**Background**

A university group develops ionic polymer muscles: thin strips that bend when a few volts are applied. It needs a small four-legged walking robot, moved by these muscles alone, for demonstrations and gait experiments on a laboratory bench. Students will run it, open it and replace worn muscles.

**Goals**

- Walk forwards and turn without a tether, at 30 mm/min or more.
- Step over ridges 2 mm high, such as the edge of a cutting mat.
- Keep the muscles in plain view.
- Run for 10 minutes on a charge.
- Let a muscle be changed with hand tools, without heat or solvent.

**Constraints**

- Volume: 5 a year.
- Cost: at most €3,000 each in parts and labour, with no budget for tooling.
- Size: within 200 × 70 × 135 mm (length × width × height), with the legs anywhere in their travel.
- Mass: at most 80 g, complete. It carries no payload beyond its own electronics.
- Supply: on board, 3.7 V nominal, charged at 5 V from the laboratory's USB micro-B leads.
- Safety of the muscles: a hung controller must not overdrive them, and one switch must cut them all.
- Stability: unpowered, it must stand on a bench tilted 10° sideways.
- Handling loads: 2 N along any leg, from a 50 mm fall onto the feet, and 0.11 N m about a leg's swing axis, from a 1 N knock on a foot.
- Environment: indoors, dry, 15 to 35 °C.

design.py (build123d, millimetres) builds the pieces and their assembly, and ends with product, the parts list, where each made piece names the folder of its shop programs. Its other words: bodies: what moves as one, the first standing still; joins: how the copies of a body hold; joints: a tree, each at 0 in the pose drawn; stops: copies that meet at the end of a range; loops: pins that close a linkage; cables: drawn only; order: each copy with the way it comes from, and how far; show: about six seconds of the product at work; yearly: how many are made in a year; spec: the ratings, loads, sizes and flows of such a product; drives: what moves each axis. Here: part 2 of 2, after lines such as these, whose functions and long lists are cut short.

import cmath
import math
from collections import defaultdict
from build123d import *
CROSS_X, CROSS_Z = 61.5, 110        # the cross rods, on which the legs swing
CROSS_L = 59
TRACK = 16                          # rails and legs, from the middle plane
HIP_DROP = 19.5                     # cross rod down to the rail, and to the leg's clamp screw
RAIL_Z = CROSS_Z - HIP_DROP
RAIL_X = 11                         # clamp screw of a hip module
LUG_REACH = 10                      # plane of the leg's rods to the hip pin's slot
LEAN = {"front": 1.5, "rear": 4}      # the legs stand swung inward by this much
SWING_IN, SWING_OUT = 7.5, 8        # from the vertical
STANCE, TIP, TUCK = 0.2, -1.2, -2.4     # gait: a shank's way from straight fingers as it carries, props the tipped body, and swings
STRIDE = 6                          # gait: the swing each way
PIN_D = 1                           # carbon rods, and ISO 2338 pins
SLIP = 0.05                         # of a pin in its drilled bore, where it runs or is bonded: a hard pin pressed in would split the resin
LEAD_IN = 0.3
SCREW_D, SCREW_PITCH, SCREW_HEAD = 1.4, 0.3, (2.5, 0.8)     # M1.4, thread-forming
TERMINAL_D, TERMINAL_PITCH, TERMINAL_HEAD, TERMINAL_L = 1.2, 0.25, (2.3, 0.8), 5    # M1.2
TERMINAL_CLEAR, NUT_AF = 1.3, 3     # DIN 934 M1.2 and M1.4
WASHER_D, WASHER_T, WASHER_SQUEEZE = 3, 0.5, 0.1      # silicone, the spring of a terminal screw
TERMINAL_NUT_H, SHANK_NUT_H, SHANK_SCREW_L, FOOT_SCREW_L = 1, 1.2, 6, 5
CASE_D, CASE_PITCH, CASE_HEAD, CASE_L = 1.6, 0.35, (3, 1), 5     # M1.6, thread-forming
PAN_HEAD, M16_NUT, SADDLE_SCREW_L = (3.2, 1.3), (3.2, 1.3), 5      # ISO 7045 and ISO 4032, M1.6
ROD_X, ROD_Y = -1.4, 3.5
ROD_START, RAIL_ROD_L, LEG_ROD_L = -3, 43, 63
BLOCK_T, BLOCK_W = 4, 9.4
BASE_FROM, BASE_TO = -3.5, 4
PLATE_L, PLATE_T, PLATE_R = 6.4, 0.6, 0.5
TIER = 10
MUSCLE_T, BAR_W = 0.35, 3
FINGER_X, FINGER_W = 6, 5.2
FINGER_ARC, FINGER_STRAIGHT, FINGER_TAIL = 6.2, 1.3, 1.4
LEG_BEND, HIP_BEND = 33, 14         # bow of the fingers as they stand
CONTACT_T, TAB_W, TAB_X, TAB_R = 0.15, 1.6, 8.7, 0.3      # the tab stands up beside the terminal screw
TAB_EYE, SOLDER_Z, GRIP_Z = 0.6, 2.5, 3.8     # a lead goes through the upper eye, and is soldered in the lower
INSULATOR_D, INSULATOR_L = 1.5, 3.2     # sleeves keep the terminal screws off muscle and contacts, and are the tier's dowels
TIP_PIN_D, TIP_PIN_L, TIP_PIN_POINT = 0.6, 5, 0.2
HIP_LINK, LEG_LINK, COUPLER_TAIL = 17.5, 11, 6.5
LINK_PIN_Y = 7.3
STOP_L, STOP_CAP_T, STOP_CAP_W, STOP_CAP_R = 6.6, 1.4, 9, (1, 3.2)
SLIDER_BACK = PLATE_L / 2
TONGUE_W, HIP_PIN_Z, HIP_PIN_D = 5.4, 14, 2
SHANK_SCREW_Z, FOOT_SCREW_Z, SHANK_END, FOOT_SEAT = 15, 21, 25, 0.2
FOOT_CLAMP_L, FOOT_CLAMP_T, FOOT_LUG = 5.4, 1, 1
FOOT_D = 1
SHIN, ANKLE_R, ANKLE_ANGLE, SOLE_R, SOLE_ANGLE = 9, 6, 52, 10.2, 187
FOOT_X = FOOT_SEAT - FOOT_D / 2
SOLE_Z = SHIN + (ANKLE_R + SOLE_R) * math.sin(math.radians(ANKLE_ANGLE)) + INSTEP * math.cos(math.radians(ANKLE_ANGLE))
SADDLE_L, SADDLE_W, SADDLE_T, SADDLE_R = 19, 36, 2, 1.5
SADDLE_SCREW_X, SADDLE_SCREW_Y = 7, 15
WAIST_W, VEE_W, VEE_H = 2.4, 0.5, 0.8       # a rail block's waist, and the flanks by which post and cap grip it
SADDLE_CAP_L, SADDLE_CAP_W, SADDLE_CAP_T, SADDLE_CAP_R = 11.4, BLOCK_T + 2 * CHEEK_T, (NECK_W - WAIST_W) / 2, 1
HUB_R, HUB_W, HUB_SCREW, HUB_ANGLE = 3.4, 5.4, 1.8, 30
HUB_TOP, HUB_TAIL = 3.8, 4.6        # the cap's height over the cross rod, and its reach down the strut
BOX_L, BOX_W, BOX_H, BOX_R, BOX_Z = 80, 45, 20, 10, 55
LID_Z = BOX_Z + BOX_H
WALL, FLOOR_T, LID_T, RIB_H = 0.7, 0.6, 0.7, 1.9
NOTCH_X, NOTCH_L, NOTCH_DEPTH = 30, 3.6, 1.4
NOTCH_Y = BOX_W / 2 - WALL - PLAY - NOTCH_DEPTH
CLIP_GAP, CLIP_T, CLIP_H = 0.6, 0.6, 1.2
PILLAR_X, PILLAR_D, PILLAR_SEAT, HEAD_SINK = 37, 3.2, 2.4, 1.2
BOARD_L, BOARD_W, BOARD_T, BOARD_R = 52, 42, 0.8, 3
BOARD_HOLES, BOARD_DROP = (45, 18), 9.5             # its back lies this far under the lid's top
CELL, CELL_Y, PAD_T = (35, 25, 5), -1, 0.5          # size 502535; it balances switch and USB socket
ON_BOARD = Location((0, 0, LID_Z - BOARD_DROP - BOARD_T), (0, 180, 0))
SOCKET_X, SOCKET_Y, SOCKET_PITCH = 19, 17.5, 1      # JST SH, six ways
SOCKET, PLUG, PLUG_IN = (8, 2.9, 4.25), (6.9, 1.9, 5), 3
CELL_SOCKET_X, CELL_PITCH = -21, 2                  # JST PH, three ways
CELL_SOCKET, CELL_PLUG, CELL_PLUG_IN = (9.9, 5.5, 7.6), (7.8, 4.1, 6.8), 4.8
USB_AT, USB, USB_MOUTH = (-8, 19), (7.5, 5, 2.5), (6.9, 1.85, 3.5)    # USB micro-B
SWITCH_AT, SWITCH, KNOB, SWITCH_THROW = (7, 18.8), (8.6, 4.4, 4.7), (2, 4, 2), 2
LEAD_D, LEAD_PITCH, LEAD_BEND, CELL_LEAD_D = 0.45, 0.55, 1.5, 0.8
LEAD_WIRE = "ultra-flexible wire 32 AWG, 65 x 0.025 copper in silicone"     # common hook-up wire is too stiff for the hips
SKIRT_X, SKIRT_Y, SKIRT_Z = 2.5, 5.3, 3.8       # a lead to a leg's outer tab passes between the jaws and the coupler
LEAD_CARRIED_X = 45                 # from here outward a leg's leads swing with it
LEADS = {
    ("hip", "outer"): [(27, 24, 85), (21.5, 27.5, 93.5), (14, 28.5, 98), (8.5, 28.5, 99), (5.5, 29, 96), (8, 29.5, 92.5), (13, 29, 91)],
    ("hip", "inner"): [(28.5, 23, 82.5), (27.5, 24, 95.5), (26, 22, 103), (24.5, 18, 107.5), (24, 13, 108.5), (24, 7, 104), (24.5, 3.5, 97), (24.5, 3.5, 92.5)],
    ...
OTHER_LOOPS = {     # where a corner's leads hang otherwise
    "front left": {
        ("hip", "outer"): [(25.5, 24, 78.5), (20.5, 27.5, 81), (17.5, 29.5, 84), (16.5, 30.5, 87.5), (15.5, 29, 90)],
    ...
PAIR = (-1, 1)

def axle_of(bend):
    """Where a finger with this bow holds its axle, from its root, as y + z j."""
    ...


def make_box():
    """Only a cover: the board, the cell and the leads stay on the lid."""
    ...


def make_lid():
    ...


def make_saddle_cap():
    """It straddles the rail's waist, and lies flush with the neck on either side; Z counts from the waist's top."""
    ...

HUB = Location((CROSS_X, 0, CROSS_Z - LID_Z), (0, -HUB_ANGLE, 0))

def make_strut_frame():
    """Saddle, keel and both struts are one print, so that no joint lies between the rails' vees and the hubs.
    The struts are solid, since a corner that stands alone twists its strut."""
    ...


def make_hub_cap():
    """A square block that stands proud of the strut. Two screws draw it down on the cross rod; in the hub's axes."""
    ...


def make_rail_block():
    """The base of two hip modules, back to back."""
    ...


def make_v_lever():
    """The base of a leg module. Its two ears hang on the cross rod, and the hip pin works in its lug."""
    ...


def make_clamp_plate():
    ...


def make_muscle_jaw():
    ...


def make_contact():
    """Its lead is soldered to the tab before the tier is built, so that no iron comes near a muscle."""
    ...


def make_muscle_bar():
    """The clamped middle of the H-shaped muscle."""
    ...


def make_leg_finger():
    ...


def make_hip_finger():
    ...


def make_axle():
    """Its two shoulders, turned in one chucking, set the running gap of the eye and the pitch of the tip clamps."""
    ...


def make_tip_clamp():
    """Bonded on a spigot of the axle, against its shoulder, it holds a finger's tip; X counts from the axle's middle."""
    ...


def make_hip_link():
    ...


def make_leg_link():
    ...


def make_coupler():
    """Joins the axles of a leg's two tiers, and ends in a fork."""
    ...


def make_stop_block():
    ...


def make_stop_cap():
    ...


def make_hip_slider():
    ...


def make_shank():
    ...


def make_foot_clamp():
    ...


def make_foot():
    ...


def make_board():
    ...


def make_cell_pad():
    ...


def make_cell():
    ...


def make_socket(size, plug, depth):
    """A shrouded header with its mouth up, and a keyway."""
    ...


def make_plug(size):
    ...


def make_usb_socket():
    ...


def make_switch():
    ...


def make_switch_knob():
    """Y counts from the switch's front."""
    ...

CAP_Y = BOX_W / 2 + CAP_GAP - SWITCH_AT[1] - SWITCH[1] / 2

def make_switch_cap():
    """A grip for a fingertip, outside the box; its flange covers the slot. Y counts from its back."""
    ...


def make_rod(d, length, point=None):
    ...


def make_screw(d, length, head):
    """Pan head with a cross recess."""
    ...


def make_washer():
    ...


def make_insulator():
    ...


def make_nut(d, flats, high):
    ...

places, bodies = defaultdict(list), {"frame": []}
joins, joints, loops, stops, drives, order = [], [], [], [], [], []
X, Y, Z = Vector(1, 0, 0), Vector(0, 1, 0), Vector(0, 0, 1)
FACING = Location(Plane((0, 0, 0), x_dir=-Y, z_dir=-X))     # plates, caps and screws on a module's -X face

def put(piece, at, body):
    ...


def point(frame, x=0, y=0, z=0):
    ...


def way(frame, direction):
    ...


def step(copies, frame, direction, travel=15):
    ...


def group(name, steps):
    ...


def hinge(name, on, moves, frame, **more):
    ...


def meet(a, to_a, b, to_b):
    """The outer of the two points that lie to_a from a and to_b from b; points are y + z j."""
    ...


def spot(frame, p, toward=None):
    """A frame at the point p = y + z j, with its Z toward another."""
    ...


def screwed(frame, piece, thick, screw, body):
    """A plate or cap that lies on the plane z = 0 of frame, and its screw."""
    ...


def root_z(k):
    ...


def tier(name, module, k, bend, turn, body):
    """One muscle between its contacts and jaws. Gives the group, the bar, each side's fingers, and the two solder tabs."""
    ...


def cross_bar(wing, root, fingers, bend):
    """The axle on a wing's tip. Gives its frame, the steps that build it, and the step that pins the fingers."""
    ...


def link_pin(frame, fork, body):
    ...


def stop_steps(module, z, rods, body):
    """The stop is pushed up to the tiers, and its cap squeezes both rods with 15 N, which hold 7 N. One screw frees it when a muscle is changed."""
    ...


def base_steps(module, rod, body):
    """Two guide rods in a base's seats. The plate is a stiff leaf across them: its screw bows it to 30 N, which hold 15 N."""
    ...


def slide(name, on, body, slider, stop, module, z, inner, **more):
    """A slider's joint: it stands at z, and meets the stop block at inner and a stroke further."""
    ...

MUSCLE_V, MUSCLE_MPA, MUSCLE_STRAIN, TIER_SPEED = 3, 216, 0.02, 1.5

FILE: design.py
TIER_RATE = 4 * MUSCLE_MPA * FINGER_W * MUSCLE_T ** 3 / (4 * (FINGER_ARC + FINGER_STRAIGHT) ** 3)
TIER_FREE = -axle_of(math.degrees(2 * MUSCLE_STRAIN * FINGER_ARC / MUSCLE_T)).imag
LOST = 2 * SLIP                     # each way, in the four pivots between a muscle and its load
HIP_STOP, LEG_STOP = (BASE_TO + tiers * TIER + STOP_L + SLIDER_BACK for tiers in (1, 2))
LEG_STRAIGHT = root_z(1) + COUPLER_TAIL + math.sqrt(LEG_LINK ** 2 - (BAR_W / 2 + FINGER_ARC + FINGER_STRAIGHT - LINK_PIN_Y) ** 2)
# Lift: the muscles take a free shank from stop to stop. Their force falls along the stroke: 1.2 N outward from the inner stop, 0.65 N with
#   straight fingers, and the rating, 0.45 N, at the longest stance of the gait, where a leg bears 0.35 N and 0.04 N of friction. The crouch
#   in which the robot stands takes 0.55 N a leg: 0.17 N of weight, and 0.38 N of the 0.67 N that its muscles pull with.
#   Foot, cross rod and strut give 1 mm/N, and the swung foot clears the floor by 3.4 mm; with half the strain it still clears by 1.2.
# Swing: the rating is what is left at the ends of the stride of 23 mm, 1.8 N mm, where the leg's weight, friction and leads take 0.7 N mm.
#   A lifted leg swings 7 degrees each way, and one that carries reaches both stops. Three hips hold with 130 N mm/rad against the 60 by
#   which the body topples. Without power the robot stands on its fingers' own spring, 0.8 mm below straight.
tabs, hip_pins = {}, []


def tier_force(ahead):
    """What a tier pushes with at full voltage, when its load stands this far ahead of straight fingers."""
    return TIER_RATE * (TIER_FREE - ahead - LOST)


def shank_z(lean):
    """Where a shank stands in its module when the sole is on the floor, with the leg swung inward by lean."""
    lean = math.radians(lean)
    return (CROSS_Z - SOLE_R - FOOT_D / 2 + (FOOT_X - ROD_X) * math.sin(lean)) / math.cos(lean) - SOLE_Z - FOOT_SCREW_Z - HIP_DROP


def carrying(lean):
    """The same in the gait, where the body stands higher."""
    return LEG_STRAIGHT + STANCE + shank_z(lean) - shank_z(0)


def hip(corner, end, sx, sy):
    """A lying module, which swings one leg."""
    module = Location(Plane((sx * RAIL_X, sy * TRACK, RAIL_Z), x_dir=(0, -sy, 0), z_dir=(sx, 0, 0)))
    lean, body = math.radians(LEAN[end]), f"{corner} slider"
    z = CROSS_X - (LUG_REACH + HIP_DROP * math.sin(lean)) / math.cos(lean) - HIP_PIN_Z - RAIL_X
    root, pin = complex(BAR_W / 2, root_z(0)), complex(LINK_PIN_Y, z)
    axle = meet(root, abs(axle_of(HIP_BEND)), pin, HIP_LINK)
    turn = math.degrees(cmath.phase((axle - root) / axle_of(HIP_BEND)))
    muscle, bar, wings, tabs[corner, "hip"] = tier(f"{corner} hip", module, 0, HIP_BEND, turn, "frame")
    slider = put("Hip slider", module * Pos(0, 0, z), body)
    rods, basing = base_steps(module, "Rail rod", "frame")
    stop, stopping = stop_steps(module, BASE_TO + TIER, rods, "frame")
    steps = [*basing, step(muscle, module, Z, 45), step(slider, module, Z, 25),
             *screwed(module * Pos(-BLOCK_T / 2, 0, z) * FACING, "Clamp plate", PLATE_T, "Slider screw", body), *stopping]
    slide(f"{corner} slider", "frame", body, slider, stop, module, z, HIP_STOP)
    for side in PAIR:
        half, name = module * Rot(0, 0, 90 - 90 * side), f"{corner} hip link {'ab'[side > 0]}"
        link = put("Hip link", spot(half, axle, pin), name)
        tip, building, pinning = cross_bar(*wings[side], HIP_BEND)
        hinge(name, body, name, spot(half, pin))
        loops.append({"between": [name, wings[side][0]], "at": point(tip), "axis": way(tip, X)})
        steps += [step(group(name, [{"put": [link]}, *building]), tip, Y), pinning, link_pin(spot(module, complex(side * LINK_PIN_Y, z)), slider, body)]
    at = module * Pos(0, 0, z + HIP_PIN_Z)
    hip_pin = put("Hip pin", at * Rot(0, 90, 0) * Pos(0, 0, -BLOCK_T / 2), body)
    joins.append([hip_pin, slider, "glue"])     # like a link pin
    hip_pins.append(step(hip_pin, at, -X, 6))
    leg_way = [-sx * math.sin(lean), 0, -math.cos(lean)]
    loops.append({"between": [f"{corner} thigh", body], "type": "slot", "at": point(at), "axis": [0, 1, 0], "along": leg_way})
    rated, peak = (round(force * HIP_DROP / 1000, 4) for force in (tier_force(HIP_DROP * math.tan(math.radians(STRIDE))), TIER_RATE * TIER_FREE))
    drives.append({"joint": f"{corner} swing", "by": [bar, wings[1][2][0]], "rated": rated, "peak": peak, "speed": round(math.degrees(TIER_SPEED / HIP_DROP))})
    return steps


def leg(corner, end, sx, sy):
    """An upright module on its V lever. The rear legs are the front ones turned about, but all feet point forward."""
    pivot, about = Location((sx * CROSS_X, sy * TRACK, CROSS_Z), (0, sx * LEAN[end], 0)), Rot(0, 0, 90 + 90 * sx)
    module = pivot * about * Pos(-ROD_X, 0, -HIP_DROP) * Rot(180, 0, 0)
    thigh, body = f"{corner} thigh", f"{corner} shank"
    inward = [LEAN[end] - SWING_IN, LEAN[end] + SWING_OUT]
    joints.append({"name": f"{corner} swing", "type": "hinge", "on": "frame", "moves": thigh, "at": point(pivot), "axis": [0, 1, 0], "range": sorted(-sx * a for a in inward)})
    z = shank_z(LEAN[end])
    root, pin = complex(BAR_W / 2, root_z(1)), complex(LINK_PIN_Y, z)
    axle = meet(root, abs(axle_of(LEG_BEND)), pin - COUPLER_TAIL * 1j, LEG_LINK)
    turn, knee = math.degrees(cmath.phase((axle - root) / axle_of(LEG_BEND))), axle + COUPLER_TAIL * 1j
    lever = put("V lever", module, thigh)
    tiers = [tier(f"{corner} {level}", module, k, LEG_BEND, turn, thigh) for k, level in enumerate(("upper", "lower"))]
    tabs[corner, "upper"], tabs[corner, "lower"] = tiers[0][3], tiers[1][3]
    shank = put("Shank", module * Pos(0, 0, z), body)
    rods, basing = base_steps(module, "Leg rod", thigh)
    stop, stopping = stop_steps(module, BASE_TO + 2 * TIER, rods, thigh)
    steps = [{"put": [lever]}, *basing, *(step(t[0], module, Z, 65) for t in tiers), step(shank, module, Z, 35)]
    upper, lower = (module * Pos(-BLOCK_T / 2, 0, z + screw_z) * FACING for screw_z in (0, SHANK_SCREW_Z))
    steps += [*screwed(upper, "Clamp plate", PLATE_T, "Slider screw", body),
              step(put("Clamp plate", lower * Pos(0, 0, -BLOCK_T), body), module, X),
              step(put("Shank nut", lower * Pos(0, 0, -BLOCK_T - SHANK_NUT_H), body), module, X),
              *screwed(lower, "Clamp plate", PLATE_T, "Shank screw", body), *stopping]
    slide(f"{corner} lift", thigh, body, shank, stop, module, z, LEG_STOP)
    for side in PAIR:
        half, tag = module * Rot(0, 0, 90 - 90 * side), "ab"[side > 0]
        name, link = f"{corner} coupler {tag}", f"{corner} leg link {tag}"
        coupler = put("Coupler", spot(half, axle - TIER * 1j), name)
        bars = [cross_bar(*t[2][side], LEG_BEND) for t in tiers]
        hinge(name, tiers[0][2][side][0], name, bars[0][0])
        hinge(link, body, link, spot(half, pin))
        loops.append({"between": [name, tiers[1][2][side][0]], "at": point(bars[1][0]), "axis": way(half, X)})
        loops.append({"between": [name, link], "at": point(spot(half, knee)), "axis": way(half, X)})
        steps += [step(group(name, [{"put": [coupler]}, *bars[0][1], *bars[1][1]]), bars[0][0], Y), bars[0][2], bars[1][2],
                  step(put("Leg link", spot(half, knee, pin), link), half, Y),
                  link_pin(spot(module, complex(side * knee.real, knee.imag)), coupler, name), link_pin(spot(module, complex(side * LINK_PIN_Y, z)), shank, body)]
    ankle = module * Pos(FOOT_X, 0, z + FOOT_SCREW_Z)
    steps += [step(put("Foot", ankle * about, body), module, -X, 25),
              step(put("Shank nut", module * Pos(BLOCK_T / 2 + SHANK_NUT_H, 0, z + FOOT_SCREW_Z) * FACING, body), module, X),
              *screwed(ankle * Pos(-FOOT_D / 2, 0, 0) * FACING, "Foot clamp", FOOT_CLAMP_T, "Foot screw", body)]
    rated, peak = (round(2 * force, 2) for force in (tier_force(carrying(STRIDE) - LEG_STRAIGHT), TIER_RATE * TIER_FREE))
    drives.append({"joint": f"{corner} lift", "by": [tiers[1][1], tiers[1][2][1][2][0]], "rated": rated, "peak": peak, "speed": TIER_SPEED})
    return group(f"{corner} leg", steps)


ENDS, SIDES = {"front": -1, "rear": 1}, {"left": -1, "right": 1}
world, on_lid, on_saddle = Location(), Pos(0, 0, LID_Z), Pos(0, 0, LID_Z + SADDLE_T)
legs = {(end, side): leg(f"{end} {side}", end, sx, sy) for end, sx in ENDS.items() for side, sy in SIDES.items()}
rails = []
for side, sy in SIDES.items():
    block = put("Rail block", Location(Plane((0, sy * TRACK, RAIL_Z), x_dir=(0, -sy, 0), z_dir=X)), "frame")
    rails.append(group(f"{side} rail", [{"put": [block]}, *(s for end, sx in ENDS.items() for s in hip(f"{end} {side}", end, sx, sy))]))

floor, cell_bed = Pos(0, 0, BOX_Z), on_lid * Pos(0, CELL_Y, -BOARD_DROP)
corners = [(sx, sy) for sx in PAIR for sy in PAIR]
board, pad, cell = put("Board", ON_BOARD * Pos(0, 0, -BOARD_T), "frame"), put("Cell pad", cell_bed, "frame"), put("Cell", cell_bed * Pos(0, 0, PAD_T), "frame")
joins += [[pad, board, "glue"], [cell, pad, "glue"]]      # the pad is double-sided foam tape
sockets = {f"{end} {side}": ON_BOARD * Pos(-sx * SOCKET_X, sy * SOCKET_Y, 0) * Rot(0, 0, 90 - 90 * sy) for end, sx in ENDS.items() for side, sy in SIDES.items()}
cell_socket = ON_BOARD * Pos(CELL_SOCKET_X + CELL_SOCKET[2] / 2, 0, CELL_SOCKET[1] / 2) * Location(Plane((0, 0, 0), x_dir=-Y, z_dir=-X))
cell_plug = cell_socket * Pos(0, 0, CELL_SOCKET[2] - CELL_PLUG_IN)
knob_at = ON_BOARD * Pos(SWITCH_AT[0] + SWITCH_THROW / 2, SWITCH_AT[1] + SWITCH[1] / 2, SWITCH[2] / 2)
soldered = [*(put("Lead socket", at, "frame") for at in sockets.values()), put("Cell socket", cell_socket, "frame"),
            put("USB socket", ON_BOARD * Pos(*USB_AT), "frame"), put("Switch", ON_BOARD * Pos(*SWITCH_AT), "frame")]
knob, knob_cap = put("Switch knob", knob_at, "switch knob"), put("Switch cap", knob_at * Pos(0, CAP_Y, 0), "switch knob")
plugs = [*(put("Lead plug", at * Pos(0, 0, SOCKET[2] - PLUG_IN), "frame") for at in sockets.values()), put("Cell plug", cell_plug, "frame")]
joins += [*([part, board, "solder"] for part in soldered), *([plug, socket, "press"] for plug, socket in zip(plugs, soldered)), [knob_cap, knob, "glue"]]
joints.append({"name": "main switch", "type": "slide", "on": "frame", "moves": "switch knob", "at": point(knob_at), "axis": way(knob_at, -X),
               "range": [0, SWITCH_THROW], "holds_by": [knob, soldered[-1]]})
stops += [{"joint": "main switch", "at": at, "between": [knob, soldered[-1]]} for at in (0, SWITCH_THROW)]
circuit = group("board", [{"put": [board]}, step(soldered[:-1], world, -Z), step([soldered[-1], knob], world, -Z), step(knob_cap, world, Y),
                          step(pad, world, Z), step(cell, world, Z)])

under_lid, saddle_screws = on_lid * Pos(0, 0, -LID_T) * Rot(180, 0, 0), [(sx * SADDLE_SCREW_X, sy * SADDLE_SCREW_Y) for sx, sy in corners]
order += [{"put": [put("Lid", on_lid, "frame")]},
          step(put("Strut frame", on_lid, "frame"), world, Z),
          step([put("Saddle nut", under_lid * Pos(x, y, 0), "frame") for x, y in saddle_screws], world, -Z, 20),
          step([put("Saddle screw", on_saddle * Pos(x, y, 0), "frame") for x, y in saddle_screws], world, Z, 20)]
for rail, sy in zip(rails, SIDES.values()):
    order += [step(rail, world, Z, 45), *screwed(Pos(0, sy * TRACK, RAIL_Z + WAIST_W / 2), "Saddle cap", SADDLE_CAP_T, "Post screw", "frame")]
for end, sx in ENDS.items():
    # A cross rod is held at its middle while a leg is slid on from either end; then all three are laid in the hub
    hub = on_lid * Rot(0, 0, 90 - 90 * sx) * HUB
    rod = put("Cross rod", Pos(sx * CROSS_X, CROSS_L / 2, CROSS_Z) * Rot(90, 0, 0), "frame")
    pair = group(f"{end} legs", [{"put": [rod]}, *(step(legs[end, side], world, Y * sy, CROSS_L / 2) for side, sy in SIDES.items())])
    cap = put("Hub cap", hub, "frame")
    joins.append([rod, cap, "clamp"])
    order += [{"put": [pair], "path": [way(hub, Z * PIN_D / 2), way(hub, X * HUB_R), list(X * sx * 25)]},
              step(cap, hub, Z),
              step([put("Hub screw", hub * Pos(s * HUB_SCREW, 0, HUB_TOP), "frame") for s in PAIR], hub, Z)]
order += [*hip_pins, step(circuit, world, -Z, 25),
          step([put("Case screw", ON_BOARD * Pos(sx * BOARD_HOLES[0] / 2, sy * BOARD_HOLES[1] / 2, 0), "frame") for sx, sy in corners], world, -Z, 20),
          step(plugs[:-1], world, -Z), {"put": plugs[-1:], "path": [way(cell_socket, Z * (CELL_PLUG_IN + 0.5)), [0, 0, -20]]},
          step(put("Box", floor, "frame"), world, -Z, 25),
          step([put("Case screw", floor * Pos(sx * PILLAR_X, 0, HEAD_SINK) * Rot(180, 0, 0), "frame") for sx in PAIR], world, -Z)]


def elbow(start, before, after, radius):
    """A lead's quarter turn from one direction to another, as three of its points."""
    turns = [math.radians(angle) for angle in (0, 45, 90)]
    return [["frame", list(start + (before * math.sin(t) + after * (1 - math.cos(t))) * radius), list(before * math.cos(t) + after * math.sin(t))] for t in turns]


def lead(end, side, k, muscle, pole):
    """From way k of a corner's plug, round the board's end, through the lid's clip and notch and its loop, to a contact's tab."""
    corner, sx, sy = f"{end} {side}", ENDS[end], SIDES[side]
    body, across = "frame" if muscle == "hip" else f"{corner} thigh", k - (len(LEADS) - 1) / 2
    plug = Vector(point(sockets[corner], z=SOCKET[2] - PLUG_IN + PLUG[2])) + X * (sx * across * SOCKET_PITCH)
    notch = Vector(sx * (NOTCH_X + across * LEAD_PITCH), sy * (NOTCH_Y + CLIP_GAP / 2), LID_Z + LEAD_IN)
    level = Vector(notch.X - plug.X, notch.Y - plug.Y).normalized()
    tab = tabs[corner, muscle][pole == "inner"]
    free = [notch, *(Vector(sx * x, sy * y, z) for x, y, z in OTHER_LOOPS.get(corner, {}).get((muscle, pole), LEADS[muscle, pole]))]
    through = [*elbow(plug, -Z, level, LEAD_BEND), *elbow(Vector(notch.X, notch.Y, plug.Z) - (level + Z) * LEAD_BEND, level, Z, LEAD_BEND), ["frame", list(notch), list(Z)]]
    if muscle != "hip" and pole == "outer":
        flank = math.copysign(SKIRT_Y, (tab.inverse() * Pos(free[-1])).position.Y)
        fast = [((-SKIRT_X, flank, SKIRT_Z), X), ((SKIRT_X, flank, SKIRT_Z), X), ((TAB_X, 0, GRIP_Z), X)]
    else:
        fast = [((TAB_X, 0, GRIP_Z), -X)]
    free.append(Vector(point(tab, *fast[0][0])))
    for a, p, b in zip(free, free[1:], free[2:]):
        through.append([body if abs(p.X) > LEAD_CARRIED_X or b is free[-1] else "frame", list(p), list(((p - a).normalized() + (b - p).normalized()).normalized())])
    return {"d": LEAD_D, "wire": LEAD_WIRE, "finish": "#e6c9c4 plastic", "through": [*through, *([body, point(tab, *p), way(tab, d)] for p, d in fast)]}


def cell_lead(k, colour):
    """From the cell's plug, round the board's edge, to the cell."""
    plug = Vector(point(cell_plug, k * CELL_PITCH, 0, CELL_PLUG[2]))
    end = Vector(CELL[0] / 2, plug.Y, cell_bed.position.Z + PAD_T + CELL[2] / 2)
    bend = (end.Z - plug.Z) / 2
    return {"d": CELL_LEAD_D, "finish": f"{colour} plastic",
            "through": [*elbow(plug, X, Z, bend), *elbow(plug + (X + Z) * bend, Z, -X, bend)[1:], ["frame", list(end), list(-X)]]}


def crawl():
    """The robot rises from its crouch, and then always stands on three feet: the two legs of a
    diagonal carry, and the body leans onto a third, which is a little shorter; the fourth is drawn right in, and swings forward.
    When both legs of a side have stepped, all four push back."""
    ahead = {(end, side): -STRIDE if side == "left" else 0 for end in ENDS for side in SIDES}

    def pose(seconds, third=None, swung=None):
        move = {}
        for (end, side), angle in ahead.items():
            z = LEG_STRAIGHT + TUCK if (end, side) == swung else carrying(ENDS[end] * angle) + (TIP - STANCE) * ((end, side) == third)
            move |= {f"{end} {side} swing": round(angle - ENDS[end] * LEAN[end], 2), f"{end} {side} lift": round(z - shank_z(LEAN[end]), 2)}
        return {"move": move, "seconds": seconds}

    show = [pose(0.7)]
    for side, far_side in (("left", "right"), ("right", "left")):
        for end, far_end in (("rear", "front"), ("front", "rear")):
            swung, third = (end, side), (far_end, far_side)
            show += [pose(0.2, third), pose(0.25, third, swung)]
            ahead[swung] = STRIDE
            show += [pose(0.45, third, swung), pose(0.25)]
        ahead.update({corner: angle - STRIDE for corner, angle in ahead.items()})
        show.append(pose(0.45))
    return show


SCREWS = {"Slider screw": 3.5, "Clamp screw": 4, "Hub screw": 6, "Post screw": 7}      # lengths of the M1.4 screws

if __name__ == "__main__":
    def copies(piece, shape):
        return [at * shape for at in places[piece]]

    assembly = Compound(children=[
        *copies("Box", make_box()),  # Box
        *copies("Lid", make_lid()),  # Lid
        *copies("Saddle cap", make_saddle_cap()),  # Saddle cap
        *copies("Strut frame", make_strut_frame()),  # Strut frame
        *copies("Hub cap", make_hub_cap()),  # Hub cap
        *copies("Rail block", make_rail_block()),  # Rail block
        *copies("V lever", make_v_lever()),  # V lever
        *copies("Clamp plate", make_clamp_plate()),  # Clamp plate
        *copies("Muscle jaw", make_muscle_jaw()),  # Muscle jaw
        *copies("Contact", make_contact()),  # Contact
        *copies("Muscle bar", make_muscle_bar()),  # Muscle bar
        *copies("Leg finger", make_leg_finger()),  # Leg finger
        *copies("Hip finger", make_hip_finger()),  # Hip finger
        *copies("Tip clamp", make_tip_clamp()),  # Tip clamp
        *copies("Hip link", make_hip_link()),  # Hip link
        *copies("Leg link", make_leg_link()),  # Leg link
        *copies("Coupler", make_coupler()),  # Coupler
        *copies("Stop block", make_stop_block()),  # Stop block
        *copies("Stop cap", make_stop_cap()),  # Stop cap
        *copies("Hip slider", make_hip_slider()),  # Hip slider
        *copies("Shank", make_shank()),  # Shank
        *copies("Foot clamp", make_foot_clamp()),  # Foot clamp
        *copies("Foot", make_foot()),  # Foot
        *copies("Board", make_board()),  # Board
        *copies("Cell pad", make_cell_pad()),  # Cell pad
        *copies("Cell", make_cell()),  # Cell
        *copies("Lead socket", make_socket(SOCKET, PLUG, PLUG_IN)),  # Lead socket
        *copies("Lead plug", make_plug(PLUG)),  # Lead plug
        *copies("Cell socket", make_socket(CELL_SOCKET, CELL_PLUG, CELL_PLUG_IN)),  # Cell socket
        *copies("Cell plug", make_plug(CELL_PLUG)),  # Cell plug
        *copies("USB socket", make_usb_socket()),  # USB socket
        *copies("Switch", make_switch()),  # Switch
        *copies("Switch knob", make_switch_knob()),  # Switch knob
        *copies("Switch cap", make_switch_cap()),  # Switch cap
        *copies("Cross rod", make_rod(PIN_D, CROSS_L)),  # Cross rod
        *copies("Rail rod", make_rod(PIN_D, RAIL_ROD_L)),  # Rail rod
        *copies("Leg rod", make_rod(PIN_D, LEG_ROD_L)),  # Leg rod
        *copies("Hip pin", make_rod(HIP_PIN_D, BLOCK_T)),  # Hip pin
        *copies("Axle", make_axle()),  # Axle
        *copies("Link pin", make_rod(PIN_D, BLOCK_T)),  # Link pin
        *copies("Tip pin", make_rod(TIP_PIN_D, TIP_PIN_L, TIP_PIN_POINT)),  # Tip pin
        *copies("Slider screw", make_screw(SCREW_D, SCREWS["Slider screw"], SCREW_HEAD)),  # Slider screw
        *copies("Clamp screw", make_screw(SCREW_D, SCREWS["Clamp screw"], SCREW_HEAD)),  # Clamp screw
        *copies("Hub screw", make_screw(SCREW_D, SCREWS["Hub screw"], SCREW_HEAD)),  # Hub screw
        *copies("Post screw", make_screw(SCREW_D, SCREWS["Post screw"], SCREW_HEAD)),  # Post screw
        *copies("Case screw", make_screw(CASE_D, CASE_L, CASE_HEAD)),  # Case screw
        *copies("Terminal screw", make_screw(TERMINAL_D, TERMINAL_L, TERMINAL_HEAD)),  # Terminal screw
        *copies("Terminal sleeve", make_insulator()),  # Terminal sleeve
        *copies("Terminal washer", make_washer()),  # Terminal washer
        *copies("Terminal nut", make_nut(TERMINAL_D, NUT_AF, TERMINAL_NUT_H)),  # Terminal nut
        *copies("Shank screw", make_screw(SCREW_D, SHANK_SCREW_L, SCREW_HEAD)),  # Shank screw
        *copies("Shank nut", make_nut(SCREW_D, NUT_AF, SHANK_NUT_H)),  # Shank nut
        *copies("Foot screw", make_screw(SCREW_D, FOOT_SCREW_L, SCREW_HEAD)),  # Foot screw
        *copies("Saddle screw", make_screw(CASE_D, SADDLE_SCREW_L, PAN_HEAD)),  # Saddle screw
        *copies("Saddle nut", make_nut(CASE_D, *M16_NUT)),  # Saddle nut
    ])

BLACK, CLEAR = "#151515 matt plastic", "frosted clear plastic"
MAIN_SWITCH = "slide switch C&K OS102011MA1QN1, 12 V 0.1 A"
STEEL, BRASS = "stainless steel 304", "brass C360"
MUSCLE = {"bought": f"IPMC bending actuator {MUSCLE_V:g} V 0.11 A, ruthenium oxide and gold on Nafion in ionic liquid EMI-Tf, {MUSCLE_T} thick, H blank, "
                    f"tested to {MUSCLE_STRAIN:.0%} strain or more: free stroke {TIER_FREE:.2f} mm each way, blocked force {TIER_RATE * TIER_FREE:.2f} N",
          "flexible": True, "finish": "#4e3a32 plastic"}


def printed(finish, *names):
    return {name: {"folder": name.lower().replace(" ", "_"), "material": "resin", "finish": finish} for name in names}


def threaded(name, material, d, pitch, length):
    """A small screw (its length is negative) or nut; a negative pitch forms its own thread."""
    return {"bought": name, "material": material, "finish": material.rpartition(" ")[0],
            "threads": [{"male": length < 0, "d": d, "pitch": pitch, "from": [0, 0, 0], "to": [0, 0, length]}]}


def carbon(d, length):
    return {"bought": f"pultruded carbon fibre rod {d} x {length}, tolerance h10", "material": "carbon fibre", "finish": "black plastic", "grams": round(0.0012 * d * d * length, 3)}


product = {
    "name": "Four-legged walker with ionic polymer muscles",
    "yearly": 5,
    "pieces": {
        **printed(BLACK, "Box", "Lid", "Saddle cap", "Strut frame", "Hub cap", "Muscle jaw", "Tip clamp", "Hip link", "Leg link", "Switch cap"),
        **printed(CLEAR, "Rail block", "V lever", "Coupler", "Stop block", "Stop cap", "Hip slider", "Shank", "Foot clamp"),
        "Clamp plate": {"folder": "clamp_plate", "material": "G10 laminate", "finish": "#a8a060 plastic"},
        "Contact": {"folder": "contact", "material": "brass C260", "finish": "gold"},
        "Foot": {"folder": "foot", "material": "stainless spring steel 301", "finish": "stainless steel"},
        "Axle": {"folder": "axle", "material": "stainless steel 303", "finish": "stainless steel"},
        "Board": {"folder": "board", "material": "FR4", "finish": "green"},
        "Cell pad": {"folder": "cell_pad", "material": "foam", "finish": "grey foam"},
        "Muscle bar": {**MUSCLE, "grams": 0.036}, "Leg finger": {**MUSCLE, "grams": 0.035}, "Hip finger": {**MUSCLE, "grams": 0.035},
        "Cell": {"bought": "lithium polymer cell 502535, 3.7 V 400 mAh 5C, with protection and thermistor", "finish": "aluminium", "grams": 9},
        "Lead socket": {"bought": "JST SH header BM06B-SRSS-TB, 1 A", "finish": "ivory plastic", "grams": 0.1},
        "Lead plug": {"bought": "JST SH plug SHR-06V-S, 1 A", "finish": "white plastic", "grams": 0.06},
        "Cell socket": {"bought": "JST PH header S3B-PH-SM4-TB, 2 A", "finish": "ivory plastic", "grams": 0.4},
        "Cell plug": {"bought": "JST PH plug PHR-3, 2 A", "finish": "white plastic", "grams": 0.15},
        "USB socket": {"bought": "USB micro-B receptacle Molex 105017-0001, 5 V", "finish": "stainless steel", "grams": 0.25},
        "Switch": {"bought": MAIN_SWITCH, "finish": "stainless steel", "grams": 0.45}, "Switch knob": {"bought": MAIN_SWITCH, "finish": "black plastic", "grams": 0.04},
        "Cross rod": carbon(PIN_D, CROSS_L), "Rail rod": carbon(PIN_D, RAIL_ROD_L), "Leg rod": carbon(PIN_D, LEG_ROD_L), "Hip pin": carbon(HIP_PIN_D, BLOCK_T),
        "Link pin": {"bought": f"ISO2338 {PIN_D}x{BLOCK_T}", "material": STEEL, "finish": "stainless steel"},
        "Tip pin": {"bought": f"nylon monofilament {TIP_PIN_D} x {TIP_PIN_L}", "material": "PA6", "finish": "grey plastic"},
        **{name: threaded(f"thread-forming pan head screw M{SCREW_D}x{length}", STEEL, SCREW_D, -SCREW_PITCH, -length) for name, length in SCREWS.items()},
        "Case screw": threaded(f"thread-forming pan head screw M{CASE_D}x{CASE_L}", STEEL, CASE_D, -CASE_PITCH, -CASE_L),
        # All nuts are locked with a dab of lacquer
        "Shank screw": threaded(f"pan head screw M{SCREW_D}x{SHANK_SCREW_L}", STEEL, SCREW_D, SCREW_PITCH, -SHANK_SCREW_L),

        "Foot screw": threaded(f"pan head screw M{SCREW_D}x{FOOT_SCREW_L}", STEEL, SCREW_D, SCREW_PITCH, -FOOT_SCREW_L),
        "Shank nut": threaded(f"nut DIN 934 M{SCREW_D}", STEEL, SCREW_D, SCREW_PITCH, SHANK_NUT_H),
        "Terminal screw": threaded(f"brass pan head screw M{TERMINAL_D}x{TERMINAL_L}", BRASS, TERMINAL_D, TERMINAL_PITCH, -TERMINAL_L),
        "Terminal sleeve": {"bought": f"polyimide insulating sleeve {TERMINAL_CLEAR} x {INSULATOR_D} x {INSULATOR_L}", "material": "polyimide", "finish": "amber plastic", "grams": 0.002},
        "Terminal washer": {"bought": f"silicone washer {TERMINAL_D} x {WASHER_D} x {WASHER_T}, 70 Shore A", "material": "silicone", "finish": "black rubber"},
        "Terminal nut": threaded(f"brass nut DIN 934 M{TERMINAL_D}", BRASS, TERMINAL_D, TERMINAL_PITCH, TERMINAL_NUT_H),
        "Saddle screw": {"bought": f"ISO7045 M{CASE_D}x{SADDLE_SCREW_L}"},
        "Saddle nut": {"bought": f"ISO4032 M{CASE_D}"},
    },
    "bodies": bodies, "joins": joins, "joints": joints, "loops": loops, "stops": stops, "drives": drives, "order": order,
    # Supply rails
    #   CELL  3.6 to 4.2 V, 2 A at most: the protected cell, by three 26 AWG leads (plus, minus, thermistor) and its PH plug, through a 2 A fuse.
    #   VSW   the same, behind two 4 A transistors that the main switch closes: it is the stop, and cuts all drives. The gait ends at 3.6 V.
    #   VM    3.0 V, 2 A: a regulator from VSW, for the bridges only, so that no muscle sees more even if the controller hangs. All twelve
    #         tiers take 1.3 A from rest; the gait reverses two legs at once at most, 0.8 A.
    #   3V0   3.0 V, 20 mA: a regulator from VSW, for the radio controller and the tilt sensor. The controller reads VSW and VM.
    #   VBUS  5 V, 0.2 A: the USB socket, for the charger only.
    # Muscles: each corner has two bridges of four transistors (DMG2301L and BSS214NW, 1.5 A or more), pulsed by the controller, behind a
    #   resettable fuse of 0.5 A, and one six-way SH plug with ultra-flexible 32 AWG leads. Bridge A feeds the hip's tier, bridge B the leg's upper and
    #   lower tiers; each tier has 28 ohm and a lead to either face. A corner takes 0.32 A from rest. A full reversal takes 0.2 A in a hip
    #   and 0.4 A in a leg, and dies away as the muscles charge; only a short trips the fuse.
    # The tilt sensor on the board trims stance and tuck. There are no brakes, encoders or fans.
    "cables": [*(lead(end, side, k, *name) for end in ENDS for side in SIDES for k, name in enumerate(LEADS)),
               *(cell_lead(k, colour) for k, colour in ((-1, "red"), (0, "black"), (1, "white")))],
    "show": crawl(),
    "spec": {"grams": 63,
             "volts": 3.7,
             # A fall of 50 mm onto the feet puts 2 N on a leg. A knock of 1 N on a foot puts 0.11 N m on a swing, and 5.6 N on the hip's stop
             "loads": [{"joint": "front left lift", "newtons": 2}, {"joint": "front left swing", "newton_metres": 0.11}]},
}
